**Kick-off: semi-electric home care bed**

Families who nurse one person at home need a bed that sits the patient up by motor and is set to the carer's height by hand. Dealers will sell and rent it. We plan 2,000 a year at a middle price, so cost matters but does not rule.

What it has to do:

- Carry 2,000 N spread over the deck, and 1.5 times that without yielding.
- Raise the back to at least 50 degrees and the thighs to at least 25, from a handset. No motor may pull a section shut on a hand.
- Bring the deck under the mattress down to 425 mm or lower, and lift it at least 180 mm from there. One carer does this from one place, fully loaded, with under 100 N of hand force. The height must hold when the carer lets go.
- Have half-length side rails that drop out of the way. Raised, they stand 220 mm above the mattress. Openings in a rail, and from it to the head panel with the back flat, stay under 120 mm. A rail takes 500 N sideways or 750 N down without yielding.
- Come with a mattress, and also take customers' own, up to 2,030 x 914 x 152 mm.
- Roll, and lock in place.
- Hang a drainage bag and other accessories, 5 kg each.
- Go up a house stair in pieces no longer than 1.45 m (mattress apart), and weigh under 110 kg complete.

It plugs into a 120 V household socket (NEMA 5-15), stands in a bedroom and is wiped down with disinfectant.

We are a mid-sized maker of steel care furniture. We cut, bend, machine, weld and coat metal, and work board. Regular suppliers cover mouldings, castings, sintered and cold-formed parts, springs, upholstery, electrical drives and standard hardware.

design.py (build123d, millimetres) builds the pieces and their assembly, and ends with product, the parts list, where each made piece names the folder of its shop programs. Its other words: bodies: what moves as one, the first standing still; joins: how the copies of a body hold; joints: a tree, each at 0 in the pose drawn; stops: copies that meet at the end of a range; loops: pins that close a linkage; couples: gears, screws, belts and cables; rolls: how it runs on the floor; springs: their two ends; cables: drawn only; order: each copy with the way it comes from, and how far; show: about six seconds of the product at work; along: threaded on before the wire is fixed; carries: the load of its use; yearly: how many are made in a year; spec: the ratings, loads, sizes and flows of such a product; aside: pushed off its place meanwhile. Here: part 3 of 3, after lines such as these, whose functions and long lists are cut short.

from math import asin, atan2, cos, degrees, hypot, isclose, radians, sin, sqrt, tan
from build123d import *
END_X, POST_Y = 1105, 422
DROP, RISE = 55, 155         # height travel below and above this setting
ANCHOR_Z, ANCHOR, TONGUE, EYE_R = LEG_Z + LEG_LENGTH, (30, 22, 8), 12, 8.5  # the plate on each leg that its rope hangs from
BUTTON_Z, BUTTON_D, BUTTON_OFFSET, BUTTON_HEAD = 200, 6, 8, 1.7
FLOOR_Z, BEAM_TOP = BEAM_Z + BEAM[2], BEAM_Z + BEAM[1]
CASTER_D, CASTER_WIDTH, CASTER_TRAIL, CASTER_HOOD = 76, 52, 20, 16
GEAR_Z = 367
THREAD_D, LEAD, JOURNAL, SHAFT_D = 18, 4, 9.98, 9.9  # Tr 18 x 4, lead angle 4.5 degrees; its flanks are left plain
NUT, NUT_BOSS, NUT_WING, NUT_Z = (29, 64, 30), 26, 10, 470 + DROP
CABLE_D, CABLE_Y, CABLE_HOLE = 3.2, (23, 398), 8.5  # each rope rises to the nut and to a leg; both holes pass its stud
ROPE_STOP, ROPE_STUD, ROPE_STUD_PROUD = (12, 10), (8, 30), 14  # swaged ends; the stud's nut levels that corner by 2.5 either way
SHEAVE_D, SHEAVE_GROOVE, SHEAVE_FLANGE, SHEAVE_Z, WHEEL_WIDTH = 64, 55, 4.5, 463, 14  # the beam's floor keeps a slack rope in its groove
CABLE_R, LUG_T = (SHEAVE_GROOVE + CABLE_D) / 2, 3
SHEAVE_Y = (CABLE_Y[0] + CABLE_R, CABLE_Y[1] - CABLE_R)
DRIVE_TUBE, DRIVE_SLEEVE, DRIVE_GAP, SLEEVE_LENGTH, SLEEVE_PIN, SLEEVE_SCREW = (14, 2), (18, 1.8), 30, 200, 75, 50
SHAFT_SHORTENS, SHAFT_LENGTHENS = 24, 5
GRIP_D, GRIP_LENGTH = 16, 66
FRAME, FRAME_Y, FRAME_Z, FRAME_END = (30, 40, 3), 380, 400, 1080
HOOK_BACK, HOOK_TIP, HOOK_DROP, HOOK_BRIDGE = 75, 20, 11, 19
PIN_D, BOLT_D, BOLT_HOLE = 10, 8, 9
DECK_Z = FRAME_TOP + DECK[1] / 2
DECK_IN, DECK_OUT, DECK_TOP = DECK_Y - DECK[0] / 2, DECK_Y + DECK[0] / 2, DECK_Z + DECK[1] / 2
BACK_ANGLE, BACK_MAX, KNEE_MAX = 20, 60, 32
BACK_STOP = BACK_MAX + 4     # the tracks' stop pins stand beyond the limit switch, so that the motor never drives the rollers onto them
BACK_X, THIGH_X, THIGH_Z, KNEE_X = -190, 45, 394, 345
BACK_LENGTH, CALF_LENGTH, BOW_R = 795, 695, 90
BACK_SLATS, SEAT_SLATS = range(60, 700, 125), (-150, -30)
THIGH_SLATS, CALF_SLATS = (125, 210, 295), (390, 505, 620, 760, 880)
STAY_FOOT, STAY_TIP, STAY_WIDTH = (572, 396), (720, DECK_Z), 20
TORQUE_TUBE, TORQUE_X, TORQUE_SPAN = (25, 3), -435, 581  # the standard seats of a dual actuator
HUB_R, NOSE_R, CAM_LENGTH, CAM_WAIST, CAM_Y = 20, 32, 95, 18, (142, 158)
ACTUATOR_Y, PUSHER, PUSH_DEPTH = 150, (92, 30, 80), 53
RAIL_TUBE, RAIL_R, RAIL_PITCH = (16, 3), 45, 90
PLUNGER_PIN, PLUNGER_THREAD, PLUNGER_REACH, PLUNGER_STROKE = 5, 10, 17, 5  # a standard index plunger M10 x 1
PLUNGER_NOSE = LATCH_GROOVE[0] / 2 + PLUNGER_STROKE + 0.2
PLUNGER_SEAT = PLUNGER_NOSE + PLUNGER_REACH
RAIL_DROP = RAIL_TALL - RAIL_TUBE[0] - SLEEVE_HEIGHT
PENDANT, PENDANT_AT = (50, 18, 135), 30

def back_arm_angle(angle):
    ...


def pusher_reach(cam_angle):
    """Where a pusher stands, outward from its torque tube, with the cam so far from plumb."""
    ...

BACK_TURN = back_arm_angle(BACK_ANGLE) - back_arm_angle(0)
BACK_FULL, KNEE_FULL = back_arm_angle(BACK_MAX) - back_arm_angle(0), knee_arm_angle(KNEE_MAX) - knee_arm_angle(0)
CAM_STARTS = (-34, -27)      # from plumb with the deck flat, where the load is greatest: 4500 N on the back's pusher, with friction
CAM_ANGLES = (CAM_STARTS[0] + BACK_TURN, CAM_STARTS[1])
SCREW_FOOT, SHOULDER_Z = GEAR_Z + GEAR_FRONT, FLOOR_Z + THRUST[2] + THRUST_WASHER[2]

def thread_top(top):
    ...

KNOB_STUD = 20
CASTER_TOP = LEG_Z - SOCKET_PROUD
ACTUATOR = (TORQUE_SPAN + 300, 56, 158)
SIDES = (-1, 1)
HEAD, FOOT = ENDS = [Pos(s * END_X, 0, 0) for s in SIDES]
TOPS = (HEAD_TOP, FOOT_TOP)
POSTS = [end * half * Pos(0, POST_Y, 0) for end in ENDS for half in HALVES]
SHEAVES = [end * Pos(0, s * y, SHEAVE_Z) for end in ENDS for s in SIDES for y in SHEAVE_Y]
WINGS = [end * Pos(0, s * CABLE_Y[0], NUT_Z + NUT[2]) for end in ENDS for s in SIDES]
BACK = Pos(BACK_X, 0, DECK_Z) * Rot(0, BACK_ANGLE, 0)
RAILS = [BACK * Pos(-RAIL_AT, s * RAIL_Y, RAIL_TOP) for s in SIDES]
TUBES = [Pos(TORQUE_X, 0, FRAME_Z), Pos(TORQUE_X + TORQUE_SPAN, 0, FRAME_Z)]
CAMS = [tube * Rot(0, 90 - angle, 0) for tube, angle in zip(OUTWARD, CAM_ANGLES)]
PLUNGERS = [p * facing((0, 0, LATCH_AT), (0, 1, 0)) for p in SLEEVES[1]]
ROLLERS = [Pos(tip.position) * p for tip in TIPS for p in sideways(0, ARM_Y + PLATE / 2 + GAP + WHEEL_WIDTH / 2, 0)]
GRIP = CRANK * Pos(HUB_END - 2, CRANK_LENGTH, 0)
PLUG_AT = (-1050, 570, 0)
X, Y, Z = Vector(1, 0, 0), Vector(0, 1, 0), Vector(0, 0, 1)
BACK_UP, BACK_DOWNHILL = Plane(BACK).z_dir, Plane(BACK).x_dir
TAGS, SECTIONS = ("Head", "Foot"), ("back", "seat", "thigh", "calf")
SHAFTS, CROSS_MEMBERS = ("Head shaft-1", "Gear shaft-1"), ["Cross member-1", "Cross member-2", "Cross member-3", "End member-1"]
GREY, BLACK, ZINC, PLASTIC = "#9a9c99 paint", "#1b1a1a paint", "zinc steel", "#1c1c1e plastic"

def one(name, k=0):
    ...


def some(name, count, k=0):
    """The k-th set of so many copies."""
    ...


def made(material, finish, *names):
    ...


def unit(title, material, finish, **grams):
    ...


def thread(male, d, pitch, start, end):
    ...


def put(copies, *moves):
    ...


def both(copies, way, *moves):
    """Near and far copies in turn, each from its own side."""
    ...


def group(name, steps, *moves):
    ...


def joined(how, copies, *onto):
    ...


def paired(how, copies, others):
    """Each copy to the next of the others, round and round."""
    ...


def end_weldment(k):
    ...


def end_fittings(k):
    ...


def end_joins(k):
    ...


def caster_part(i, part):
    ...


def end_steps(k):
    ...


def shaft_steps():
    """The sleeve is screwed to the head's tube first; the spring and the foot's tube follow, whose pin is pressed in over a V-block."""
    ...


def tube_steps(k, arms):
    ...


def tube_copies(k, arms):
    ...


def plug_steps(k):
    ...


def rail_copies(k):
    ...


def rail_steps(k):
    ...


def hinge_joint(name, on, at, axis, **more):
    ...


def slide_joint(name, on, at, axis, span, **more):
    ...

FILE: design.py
def lift_cable(i):
    x, s, nut = SIDES[i // 2] * END_X, SIDES[i % 2], f"{TAGS[i // 2].lower()} nut"
    run = [((CABLE_Y[0], SHEAVE_Z), -Z), ((SHEAVE_Y[0], SHEAVE_Z - CABLE_R), Y * s), ((SHEAVE_Y[1], SHEAVE_Z - CABLE_R), Y * s), ((CABLE_Y[1], SHEAVE_Z), Z)]
    return {"d": CABLE_D, "finish": ZINC, "through": [[nut, WINGS[i].position + Z * (ROPE_STUD_PROUD - ROPE_STUD[1]), -Z], *[["frame", (x, s * y, z), way] for (y, z), way in run],
                                                      [f"leg {i + 1}", (x, s * CABLE_Y[1], ANCHOR_Z + ANCHOR[2] + ROPE_STOP[1]), Z]]}


SLATS, SHORT_SLATS = some("Slat", len(BACK_SLATS) + len(CALF_SLATS)), some("Short slat", len(SEAT_SLATS) + len(THIGH_SLATS))
SLATS_OF = dict(zip(SECTIONS, (SLATS[:6], SHORT_SLATS[:2], SHORT_SLATS[2:], SLATS[6:])))
HEAD_SIDES, FOOT_SIDES, SEAT_SIDES, THIGH_SIDES = (some(f"{name} side", 2) for name in ("Head", "Foot", "Seat", "Thigh"))
ARM_PAIRS, LEGS = (some("Back arm", 2), some("Knee arm", 2)), some("Leg", 4)

LIFTS, SHAFT_TIP = ("frame", "leg 2", "leg 3", "leg 4"), ["Drive tube-2", "Drive fork-2", "Drive pin-3"]
BEDDING = {section: [f"Mattress {section}-1", f"Overlay {section}-1"] for section in SECTIONS}
ACTUATOR_X, MOTOR_Z = TORQUE_X + TORQUE_SPAN / 2, FRAME_Z - 45
BACK_PUSH, KNEE_PUSH = ([pusher_reach(start + turn) - pusher_reach(angle) for turn in (0, full)] for start, full, angle in zip(CAM_STARTS, (BACK_FULL, KNEE_FULL), CAM_ANGLES))
CRANK_TURNS = (-DROP / LEAD * 360, RISE / LEAD * 360)
CORD_START = (RAILS[0] * Pos(PENDANT_AT, -(RAIL_TUBE[0] + PENDANT[1]) / 2, -RAIL_TUBE[0] / 2 - PENDANT[2])).position
LOAD, THRUST_RATING = 2000, 6000  # safe working load, 45% of it on the back and 30% on the legs; thrust of each motor
# Seats and tube size are standard; the strokes, 132 and 86, are set to order. Only the double-insulated housing holds mains, so the frame has no earth.
DRIVE = "class II dual actuator for 25 mm tubes at 581, 120 V in, 24 V 2 x 6000 N 150 W, with pushers open on their outer side, limit switches, fuse, thermal cut-out and 9 V battery"

pieces = {
    **made("structural steel S355", GREY, "Head post", "Foot post", "Sheave lug", "Stud plate", "Anchor plate"),
    **made("mild steel S235", GREY, "Leg", "Caster socket", "Beam", "Top bar", "Head guide", "Foot guide"),
    **made("steel DC01", GREY, "Panel clip", "Band tab"),
    **made("cold-heading steel C10C", GREY, "Stud"),
    "End stud": {"folder": "stud", "material": "cold-heading steel C10C", "finish": BLACK},
    **made("aluminium 6063-T6", GREY, "Head band", "Foot band"),
    **made("plywood", "#2a2321 paint", "Head panel", "Foot panel"),
    **made("structural steel S355", BLACK, "Head side", "Foot side", "Spigot", "Hook plate", "Torque tube", "Back bow", "Calf bow", "Cam",
           "Rail loop", "Rail bow", "Short upright", "Long upright", "Carrier", "Sleeve", "Latch sleeve"),
    **made("mild steel S235", BLACK, "Cross member", "End member", "Frame tab", "Bag hanger", "Seat side", "Thigh side", "Slat", "Short slat", "Rail lug", "Back track",
           "Thigh track", "Hinge plate", "Thigh lug", "Stay", "Mattress keeper", "Back arm", "Knee arm", "Plunger boss", "Drive tube", "Drive fork", "Drive sleeve",
           "Crank hub", "Crank arm"),
    **made("cold-heading steel C10C", ZINC, "Pivot pin", "Tube pin", "Sheave pin", "Wheel rivet", "Grip rivet"),
    **made("mild steel S235", "blackened steel", "Gear spacer"),
    **made("spring steel", "blackened steel", "Shaft spring"),
    **made("steel C45", "blackened steel", "Head screw", "Foot screw", "Gear shaft", "Head shaft"),
    **made("steel 42CrMo4+QT", "chrome", "Guide rod"),
    **made("brass C360", "brass", "Lift nut"),
    **made("sintered steel", "blackened steel", "Bevel gear"),
    **made("aluminium A380", BLACK, "Gearbox half"),
    **made("acetal (POM)", PLASTIC, "Guide button", "Leg cap", "Tube bush", "Screw bush", "Crank grip"),
    **made("PA6", PLASTIC, "Roller"),
    **made("PA6-GF30", PLASTIC, "Sheave"),
    # The safety, cap, joint, carrier and rod screws, which have no lock nut, carry a locking patch that their names leave out
    **{name: {"bought": size} for name, size in {
        "Band screw": "TAPPING 4.2x9.5", "Case screw": "ISO4762 M4x12", "Case nut": "ISO10511 M4", "Flange screw": "ISO4762 M5x14", "Flange nut": "ISO7040 M5",
        "Cap screw": "ISO7380 M5x10", "Cross screw": "ISO7380 M4x25", "Cross nut": "ISO10511 M4", "Safety screw": "ISO7380 M6x12", "Joint screw": "ISO7380 M8x16",
        "Frame bolt": "ISO7380 M8x45", "Hanger bolt": "ISO7380 M8x16", "Carrier screw": "ISO7380 M8x20", "Lock nut": "ISO7040 M8", "Rod screw": "ISO7380 M5x25",
        "Rope nut": "ISO7040 M8", "Thrust washer": "ISO7089 M10", "Sheave clip": "DIN6799 8", "Small clip": "DIN6799 8", "Large clip": "DIN6799 10"}.items()},
    # Spring pins are slit tubes 0.3 to 0.5 over their holes; they are drawn solid, as fitted
    **unit("spring pin ISO 8752 6 x 36", "spring steel", "blackened steel", Track_stop=5),
    **unit("spring pin ISO 8752 5 x 28", "spring steel", "blackened steel", Stop_pin=3),
    **unit("spring pin ISO 8752 4 x 18", "spring steel", "blackened steel", Drive_pin=1),
    **unit("spring pin ISO 8752 3 x 18", "spring steel", "blackened steel", Gear_pin=1),
    **unit("swaged end stop 12 x 10 with shank 8 of a ready-made 1/8 inch wire rope", "stainless steel 304", "steel", Rope_stop=10),
    **unit("swaged threaded plug M8 x 30 of a ready-made 1/8 inch wire rope", "stainless steel 304", "steel", Rope_stud=10),
    **unit("thrust ball bearing 51100", "bearing steel 100Cr6", "steel", Thrust_seat=10, Thrust_ring=10),
    **unit("twin-wheel caster 76 mm, 100 kg rolling and 200 kg standing, grip-ring stem 11 mm", "PA6", PLASTIC, Caster_stem=35, Caster_hood=70, Caster_wheels=120),
    **unit("twin-wheel caster 76 mm with brake, 100 kg rolling and 200 kg standing, grip-ring stem 11 mm", "PA6", PLASTIC, Brake_caster_stem=35, Brake_caster_hood=80, Brake_caster_wheels=120),
    **unit(DRIVE, "PA6-GF30 V0", PLASTIC, Actuator=4600, Actuator_pusher=100),
    **unit("actuator's clip-on slide cap", "PA6-GF30", PLASTIC, Slide_cap=30),
    **unit("six-key pendant switch 24 V, with rail clip", "ABS", PLASTIC, Pendant=150),
    **unit("mains plug NEMA 5-15 on its cord, 120 V", "PVC", PLASTIC, Mains_plug=40),
    **unit("spring index plunger M10 x 1, pin 5", "steel C45", ZINC, Plunger=12, Plunger_knob=10),
    **unit("ribbed plug for box tube 40 x 30", "LDPE", PLASTIC, Frame_plug=4),
    **unit("ribbed plug for box tube 30 x 20", "LDPE", PLASTIC, Deck_plug=2),
    **unit("star knob 40 with stud M8 x 20", "zinc", ZINC, Clamp_knob=55),
    **{f"{layer} {section}": {"bought": f"foam {layer.lower()} 2030 x 880, its {section} length", "material": "foam", "finish": finish, "grams": grams * share, "prop": True}
       for layer, finish, grams in (("Mattress", "#e6e4ea fabric", 3500), ("Overlay", "#29285c fabric", 5000)) for section, share in zip(SECTIONS, (0.4, 0.1, 0.2, 0.3))},
}
for name in ("Wheel rivet", "Grip rivet"):
    pieces[name]["set"] = True
for tag, top in zip(TAGS, TOPS):
    pieces[f"{tag} screw"] |= thread(True, THREAD_D, LEAD, (0, 0, SHOULDER_Z), (0, 0, thread_top(top)))
pieces["Lift nut"] |= thread(False, THREAD_D, LEAD, (0, 0, 0), (0, 0, NUT[2]))
pieces["Rope stud"] |= thread(True, ROPE_STUD[0], 1.25, (0, 0, ROPE_STUD_PROUD - ROPE_STUD[1]), (0, 0, ROPE_STUD_PROUD))
pieces["Plunger"] |= thread(True, PLUNGER_THREAD, 1, (0, 0, PLUNGER_SEAT), (0, 0, PLUNGER_NOSE))
pieces["Clamp knob"] |= thread(True, BOLT_D, 1.25, (0, 0, 0), (0, 0, -KNOB_STUD))

product = {
    "name": "Semi-electric home care bed",
    "yearly": 2000,
    "pieces": pieces,
    "bodies": {
        **{f"leg {i + 1}": [*[one(name, i) for name in ("Leg", "Leg cap", "Cap screw", "Anchor plate", "Rope stop", "Caster socket")], caster_part(i, "stem")] for i in range(4)},
        **{f"swivel {i + 1}": [caster_part(i, "hood")] for i in range(4)},
        **{f"wheels {i + 1}": [caster_part(i, "wheels")] for i in range(4)},
        "frame": [*end_weldment(0), *end_weldment(1), *end_fittings(0), *end_fittings(1), *HEAD_SIDES, *FOOT_SIDES, *SEAT_SIDES, *SLATS_OF["seat"], *some("Spigot", 2),
                  *CROSS_MEMBERS, *some("End stud", 3), *some("Frame tab", 2),
                  *some("Hook plate", 4), *some("Safety screw", 4), *some("Joint screw", 4), *some("Frame bolt", 2), *some("Bag hanger", 2),
                  *some("Hanger bolt", 2), *some("Lock nut", 4), *some("Pivot pin", 6), *some("Small clip", 6), *some("Tube pin", 4), *some("Large clip", 4),
                  *some("Frame plug", 4), *some("Deck plug", 4), "Actuator-1", *some("Slide cap", 2), *BEDDING["seat"]],
        "crank": [*SHAFTS, *some("Bevel gear", 4)[1::2], *some("Gear pin", 4)[1::2], *some("Gear spacer", 2), *some("Drive pin", 2),
                  "Drive tube-1", "Drive fork-1", "Drive sleeve-1", "Shaft spring-1", "Crank hub-1", "Crank arm-1", "Grip rivet-1", *some("Cross screw", 2), *some("Cross nut", 2)],
        "shaft end": SHAFT_TIP,
        "grip": ["Crank grip-1"],
        **{f"{tag.lower()} screw": [f"{tag} screw-1", one("Bevel gear", 2 * k), one("Gear pin", 2 * k), one("Thrust ring", k), one("Thrust washer", k), *some("Stop pin", 2, k)]
           for k, tag in enumerate(TAGS)},
        **{f"{tag.lower()} nut": [one("Lift nut", k), *some("Rope stud", 2, k), *some("Rope nut", 2, k)] for k, tag in enumerate(TAGS)},
        **{f"sheave {i + 1}": [one("Sheave", i)] for i in range(8)},
        **{f"roller {i + 1}": [one("Roller", i)] for i in range(4)},
        # Bushes, pins and clips are free to turn; each is listed with the piece that it sits in
        "back pusher": ["Actuator pusher-1"], "knee pusher": ["Actuator pusher-2"],
        "back tube": tube_copies(0, ARM_PAIRS[0]), "knee tube": tube_copies(1, ARM_PAIRS[1]),
        "back": ["Back bow-1", *SLATS_OF["back"], *some("Back track", 2), *some("Track stop", 2), *some("Hinge plate", 2), *some("Carrier", 2), *some("Sleeve", 2), *some("Latch sleeve", 2),
                 *some("Plunger boss", 2), *some("Plunger", 2), *some("Carrier screw", 2), *some("Clamp knob", 2), *some("Rail lug", 4), *some("Deck plug", 2, 4), *BEDDING["back"]],
        "thigh": [*THIGH_SIDES, *SLATS_OF["thigh"], *some("Thigh track", 2), *some("Thigh lug", 2), *some("Deck plug", 4, 1), *BEDDING["thigh"]],
        "calf": ["Calf bow-1", *SLATS_OF["calf"], "Mattress keeper-1", *some("Hinge plate", 2, 1), *some("Pivot pin", 10)[6:], *some("Small clip", 10)[6:],
                 *some("Deck plug", 2, 5), *BEDDING["calf"]],
        "stay 1": ["Stay-1"], "stay 2": ["Stay-2"],
        "rail 1": [*rail_copies(0), "Pendant-1"], "rail 2": rail_copies(1),
        "latch 1": ["Plunger knob-1"], "latch 2": ["Plunger knob-2"],
    },
    # All welds are MIG, made before the powder coat. The mattress is one length that bends; its four lengths each rest on a section
    "joins": [
        *end_joins(0), *end_joins(1),
        *paired("weld", some("Caster socket", 4) + some("Anchor plate", 4), LEGS),
        ["Drive pin-3", "Drive tube-2", "press"], *paired("press", some("Track stop", 2), some("Back track", 2)),
        *[[caster_part(i, "stem"), one("Caster socket", i), "press"] for i in range(4)],
        *paired("weld", some("Drive fork", 2), some("Drive tube", 2)), ["Crank arm-1", "Crank hub-1", "weld"], ["Grip rivet-1", "Crank arm-1", "stake"],
        *joined("weld", CROSS_MEMBERS[:2], *HEAD_SIDES), *joined("weld", CROSS_MEMBERS[2:], *FOOT_SIDES),
        *joined("weld", some("End stud", 3), "End member-1"), *paired("weld", some("Frame tab", 2), FOOT_SIDES),
        *paired("weld", some("Hook plate", 4), HEAD_SIDES + FOOT_SIDES), *paired("weld", some("Spigot", 2), FOOT_SIDES), *paired("weld", SEAT_SIDES, HEAD_SIDES),
        *joined("weld", SLATS_OF["seat"], *SEAT_SIDES), *joined("weld", SLATS_OF["thigh"], *THIGH_SIDES),
        *joined("weld", SLATS_OF["back"] + some("Hinge plate", 2) + some("Rail lug", 4), "Back bow-1"), *joined("weld", SLATS_OF["calf"] + some("Hinge plate", 2, 1) + ["Mattress keeper-1"], "Calf bow-1"),
        *joined("weld", some("Back track", 2), *SLATS_OF["back"][3:]), *joined("weld", some("Thigh track", 2), *SLATS_OF["thigh"][1:]),
        *paired("weld", some("Thigh lug", 2), THIGH_SIDES),
        *[j for k in (0, 1) for j in (
            *joined("weld", ARM_PAIRS[k] + some("Cam", 2, k), one("Torque tube", k)), [one("Plunger boss", k), one("Latch sleeve", k), "weld"],
            *paired("stake", some("Wheel rivet", 2, k), ARM_PAIRS[k]), [one("Slide cap", k), "Actuator-1", "clamp"],
            *joined("weld", [one("Rail bow", k), *some("Short upright", 2, k), *some("Long upright", 2, k)], one("Rail loop", k)),
            *joined("weld", some("Long upright", 2, k), one("Rail bow", k)), *joined("weld", [one("Sleeve", k), one("Latch sleeve", k)], one("Carrier", k)))],
        *paired("press", some("Frame plug", 4), HEAD_SIDES + FOOT_SIDES),
        *paired("press", some("Deck plug", 12), 2 * SEAT_SIDES + 2 * THIGH_SIDES + 2 * ["Back bow-1"] + 2 * ["Calf bow-1"]),
        ["Pendant-1", "Rail loop-1", "clamp"],  # it hangs by its hook and lifts off
        *[j for section, (base, top) in BEDDING.items() for j in ([top, base, "rests"], *joined("rests", [base], *SLATS_OF[section][section == "calf":]))],
    ],
    "joints": [
        # The brakes of two casters lie inside these bought units and have no joint
        *[hinge_joint(f"swivel {i + 1}", f"leg {i + 1}", p.position + Z * CASTER_TOP, Z) for i, p in enumerate(POSTS)],
        *[hinge_joint(f"wheels {i + 1}", f"swivel {i + 1}", p.position + (CASTER_TRAIL, 0, CASTER_D / 2), Y) for i, p in enumerate(POSTS)],
        slide_joint("frame", "leg 1", POSTS[0].position + Z * BUTTON_Z, Z, (-DROP, RISE)),
        *[slide_joint(f"leg {i + 1}", "frame", POSTS[i].position + Z * BUTTON_Z, -Z, (-DROP, RISE)) for i in (1, 2, 3)],
        hinge_joint("crank", "frame", (END_X, 0, GEAR_Z), -X, range=CRANK_TURNS, holds_by=["Foot screw-1", "Lift nut-2"]),
        slide_joint("shaft end", "crank", (SLEEVE_PIN, 0, GEAR_Z), -X, (0, SHAFT_SHORTENS)),
        hinge_joint("grip", "crank", (GRIP * Pos(GRIP_LENGTH / 2, 0, 0)).position, X),
        *[hinge_joint(f"sheave {i + 1}", "frame", p.position, X) for i, p in enumerate(SHEAVES)],
        *[hinge_joint(f"{tag.lower()} screw", "frame", end.position + Z * FLOOR_Z, -Z) for tag, end in zip(TAGS, ENDS)],
        *[slide_joint(f"{tag.lower()} nut", "frame", end.position + Z * NUT_Z, Z, (-DROP, RISE)) for tag, end in zip(TAGS, ENDS)],
        # The actuator's own worms hold the deck, and its limit switches end these ranges; flat, the sections lie on the frame
        *[slide_joint(name, "frame", tube.position + (0, ACTUATOR_Y, -PUSH_DEPTH), X * s, span, holds_by=["Actuator-1", one("Actuator pusher", k)])
          for k, (name, tube, s, span) in enumerate(zip(("back pusher", "knee pusher"), TUBES, SIDES, (BACK_PUSH, KNEE_PUSH)))],
        hinge_joint("back tube", "frame", TUBES[0].position, Y, range=(-BACK_TURN, back_arm_angle(BACK_STOP) - back_arm_angle(BACK_ANGLE))),
        hinge_joint("knee tube", "frame", TUBES[1].position, -Y, range=(0, KNEE_FULL)),
        *[hinge_joint(f"roller {i + 1}", ("back tube", "knee tube")[i // 2], p.position, Y) for i, p in enumerate(ROLLERS)],
        hinge_joint("back", "frame", BACK.position, Y, range=(-BACK_ANGLE, BACK_STOP - BACK_ANGLE)),
        hinge_joint("thigh", "frame", (THIGH_X, 0, THIGH_Z), -Y, range=(0, KNEE_MAX)),
        hinge_joint("calf", "thigh", (KNEE_X, 0, DECK_Z), Y),
        *[hinge_joint(f"stay {k + 1}", "frame", (STAY_FOOT[0], s * DECK_IN, STAY_FOOT[1]), -Y) for k, s in enumerate(SIDES)],
        *[slide_joint(f"latch {k + 1}", "back", PLUNGERS[k].position, Y * s, (0, PLUNGER_STROKE), holds_by=[one("Plunger", k), one("Plunger knob", k)]) for k, s in enumerate(SIDES)],
        *[slide_joint(f"rail {k + 1}", "back", PLUNGERS[k].position, BACK_UP, (-RAIL_DROP, 0), after={f"latch {k + 1}": PLUNGER_STROKE},
                      holds_by=[one("Plunger knob", k), one("Guide rod", 2 * k + 1)]) for k in (0, 1)],
    ],
    "springs": [{"copy": "Shaft spring-1", "from": ["crank", (-DRIVE_GAP, 0, GEAR_Z)], "to": ["shaft end", (DRIVE_GAP, 0, GEAR_Z)]}],
    "stops": [
        {"joint": "back", "at": BACK_STOP - BACK_ANGLE, "between": ["Roller-2", "Track stop-2"]},
        {"joint": "shaft end", "at": 0, "between": ["Drive fork-2", "Drive pin-2"]},
        {"joint": "shaft end", "at": SHAFT_SHORTENS, "between": ["Drive pin-3", "Drive sleeve-1"]},
        *[{"joint": f"{tag.lower()} nut", "at": at, "between": [one("Lift nut", k), pin]} for k, tag in enumerate(TAGS) for at, pin in zip((-DROP, RISE), some("Stop pin", 2, k))],
        *[{"joint": f"rail {k + 1}", "at": at, "between": [one(name, k), one("Sleeve", k)]} for k in (0, 1) for at, name in ((0, "Rail bow"), (-RAIL_DROP, "Rail loop"))],
    ],
    "loops": [
        *[{"between": [f"{name} pusher", f"{name} tube"], "type": "slot", "at": (cam * Pos(CAM_LENGTH, 0, 0)).position + Y * CAM_Y[0], "axis": Y, "along": Z}
          for name, cam in zip(("back", "knee"), CAMS)],
        *[{"between": [section, f"roller {i + 1}"], "type": "slot", "at": ROLLERS[i].position, "axis": Y, "along": along}
          for section, i, along in (("back", 1, BACK_DOWNHILL), ("thigh", 3, X))],
        *[{"between": [f"stay {k + 1}", "calf"], "at": (STAY_TIP[0], s * DECK_IN, STAY_TIP[1]), "axis": Y} for k, s in enumerate(SIDES)],
    ],
    "couples": [
        *[{"follows": f"{tag.lower()} screw", "drive": "crank", "ratio": 1, "between": some("Bevel gear", 2, k)} for k, tag in enumerate(TAGS)],
        *[{"follows": f"{tag.lower()} nut", "drive": f"{tag.lower()} screw", "ratio": LEAD / 360, "between": [one("Lift nut", k), f"{tag} screw-1"]} for k, tag in enumerate(TAGS)],
        # A rope only pulls: the bed's weight lowers it
        *[{"follows": joint, "drive": f"{TAGS[i // 2].lower()} nut", "ratio": 1, "cable": True} for i, joint in enumerate(LIFTS)],
    ],
    "rolls": {"along": X, "wheels": [[f"wheels {i + 1}", caster_part(i, "wheels")] for i in range(4)]},
    "cables": [
        # Galvanised wire rope 1/8 inch, 7 x 19, breaking at 8.9 kN; it comes swaged and proof-loaded, and is changed with the panels off
        *[lift_cable(i) for i in range(4)],
        # Pendant cord and mains cord leave through the units' own strain reliefs and hang free; their slack is left out
        {"d": 4, "finish": "black rubber", "through": [
            ["rail 1", CORD_START, -BACK_UP], ["frame", (-385, -498, 470), -Z], ["frame", (-255, -430, 352), X], ["frame", (-80, -420, 330), X],
            ["frame", (20, -370, 368), Y], ["frame", (ACTUATOR_X, 40, 335), Y], ["frame", (ACTUATOR_X, ACTUATOR_Y - ACTUATOR[1] / 2 - 35, MOTOR_Z - 20), Y]]},
        {"d": 7, "finish": "black rubber", "through": [
            ["frame", (ACTUATOR_X, ACTUATOR_Y + ACTUATOR[1] / 2, MOTOR_Z), Y], ["leg 1", (-600, PLUG_AT[1] - 60, 120), -X - Z * 0.5], ["leg 1", Vector(PLUG_AT) + (16, 0, 12), -X]]},
    ],

    "order": [
        # Each weldment is welded and coated in a batch before any fitting; here its steps stand where it is first needed
        *group("head half", [put("Cross member-1"), put("Cross member-2", X * 20), *both(HEAD_SIDES, 40), *both(some("Hook plate", 2), 20), put(SEAT_SIDES, Z * 20), put(SLATS_OF["seat"], Z * 20), *plug_steps(0)]),
        *group("foot half", [put(CROSS_MEMBERS[2:]), put(some("End stud", 3), -Z * 20), *both(FOOT_SIDES, 40), *both(some("Hook plate", 2, 1) + some("Frame tab", 2), 20),
                             put(some("Spigot", 2), -X * 130)], X * 190),
        *[put(some("Frame plug", 2, k), X * s * 20) for k, s in enumerate(SIDES)],
        *both(some("Bag hanger", 2), 20), *both(some("Joint screw", 4) + some("Frame bolt", 2) + some("Hanger bolt", 2), 55), *both(some("Lock nut", 4), -20),
        *group("deck drive", [put(["Actuator-1", *some("Actuator pusher", 2)]), *[step for k in (0, 1) for step in group(f"torque tube {k + 1}", tube_steps(k, ARM_PAIRS[k]), Z * 200)],
                              put(some("Slide cap", 2), Z * 30)], -Z * 400),
        *both(some("Tube pin", 4), 60), put(some("Large clip", 4), Z * 40), put(some("Stay", 2), Z * 60),
        *group("back section", [put("Back bow-1"), put(SLATS_OF["back"], BACK_UP * 30), put(some("Back track", 2), -BACK_UP * 20),
                                *both(some("Hinge plate", 2) + some("Rail lug", 4), 20), put(some("Deck plug", 2, 4), BACK_DOWNHILL * 50)], -BACK_DOWNHILL * 240, BACK_UP * 100),
        *group("thigh section", [put(SLATS_OF["thigh"]), put(some("Thigh track", 2), -Z * 20), *both(THIGH_SIDES, 20), put(some("Thigh lug", 2), -Z * 40), *plug_steps(1)], -X * 29, Z * 100),
        *group("calf section", [put("Calf bow-1"), put(SLATS_OF["calf"], Z * 30), put("Mattress keeper-1", Z * 30), *both(some("Hinge plate", 2, 1), 20),
                                put(some("Deck plug", 2, 5), -X * 50)], Z * 100),
        *both(some("Pivot pin", 10), 50), put(some("Small clip", 10), Z * 70), put(some("Track stop", 2), -BACK_UP * 45),
        # The drive shaft is held short against its spring while it goes between the stubs
        *group("Head end", end_steps(0), -Z * HOOK_DROP, -X * 100),
        *group("drive shaft", shaft_steps(), X * 25, -Z * 100),
        {"group": "Foot end", "steps": end_steps(1)},
        put("@Foot end", -Z * HOOK_DROP, X * 100) | {"aside": {copy: -X * SHAFT_SHORTENS for copy in SHAFT_TIP}},
        *both(some("Safety screw", 4), -30),
        *[step for k, s in enumerate(SIDES) for step in group(f"half rail {k + 1}", rail_steps(k), Y * s * 60)],
        put(some("Clamp knob", 2) + some("Carrier screw", 2), -BACK_UP * 40),
        put("Pendant-1", BACK_UP * 36, -Y * 40), put("Mains plug-1", Y * 40),
        *[put(BEDDING[section][k], Z * 500) for k in (0, 1) for section in ("back", "thigh", "calf", "seat")],
    ],
    "show": [
        {"move": {"back pusher": BACK_PUSH[1], "knee pusher": KNEE_PUSH[1]}, "seconds": 1.8},
        {"move": {"back pusher": 0, "knee pusher": 0}, "seconds": 1.2},
        {"move": {"crank": CRANK_TURNS[1]}, "seconds": 2, "steady": True},
        {"move": {"latch 1": PLUNGER_STROKE}, "seconds": 0.3},
        {"move": {"rail 1": -RAIL_DROP}, "seconds": 0.9},
    ],
    "carries": [{"on": SLATS + SHORT_SLATS, "newtons": LOAD}],
    "spec": {
        "volts": 120, "watts": 150,
        # The deck's moments are those when flat; they fall as a section rises
        "work": [{"drive": "crank", "by": "hand", "out": "frame", "travel": DROP + RISE, "newtons": LOAD},
                 {"drive": "back pusher", "by": "motor", "out": "back", "travel": BACK_MAX, "newtons": 0.45 * LOAD * BACK_LENGTH / 2, "rated": THRUST_RATING},
                 {"drive": "knee pusher", "by": "motor", "out": "thigh", "travel": KNEE_MAX, "newtons": 0.3 * LOAD * (KNEE_X - THIGH_X), "rated": THRUST_RATING}],
    },
}
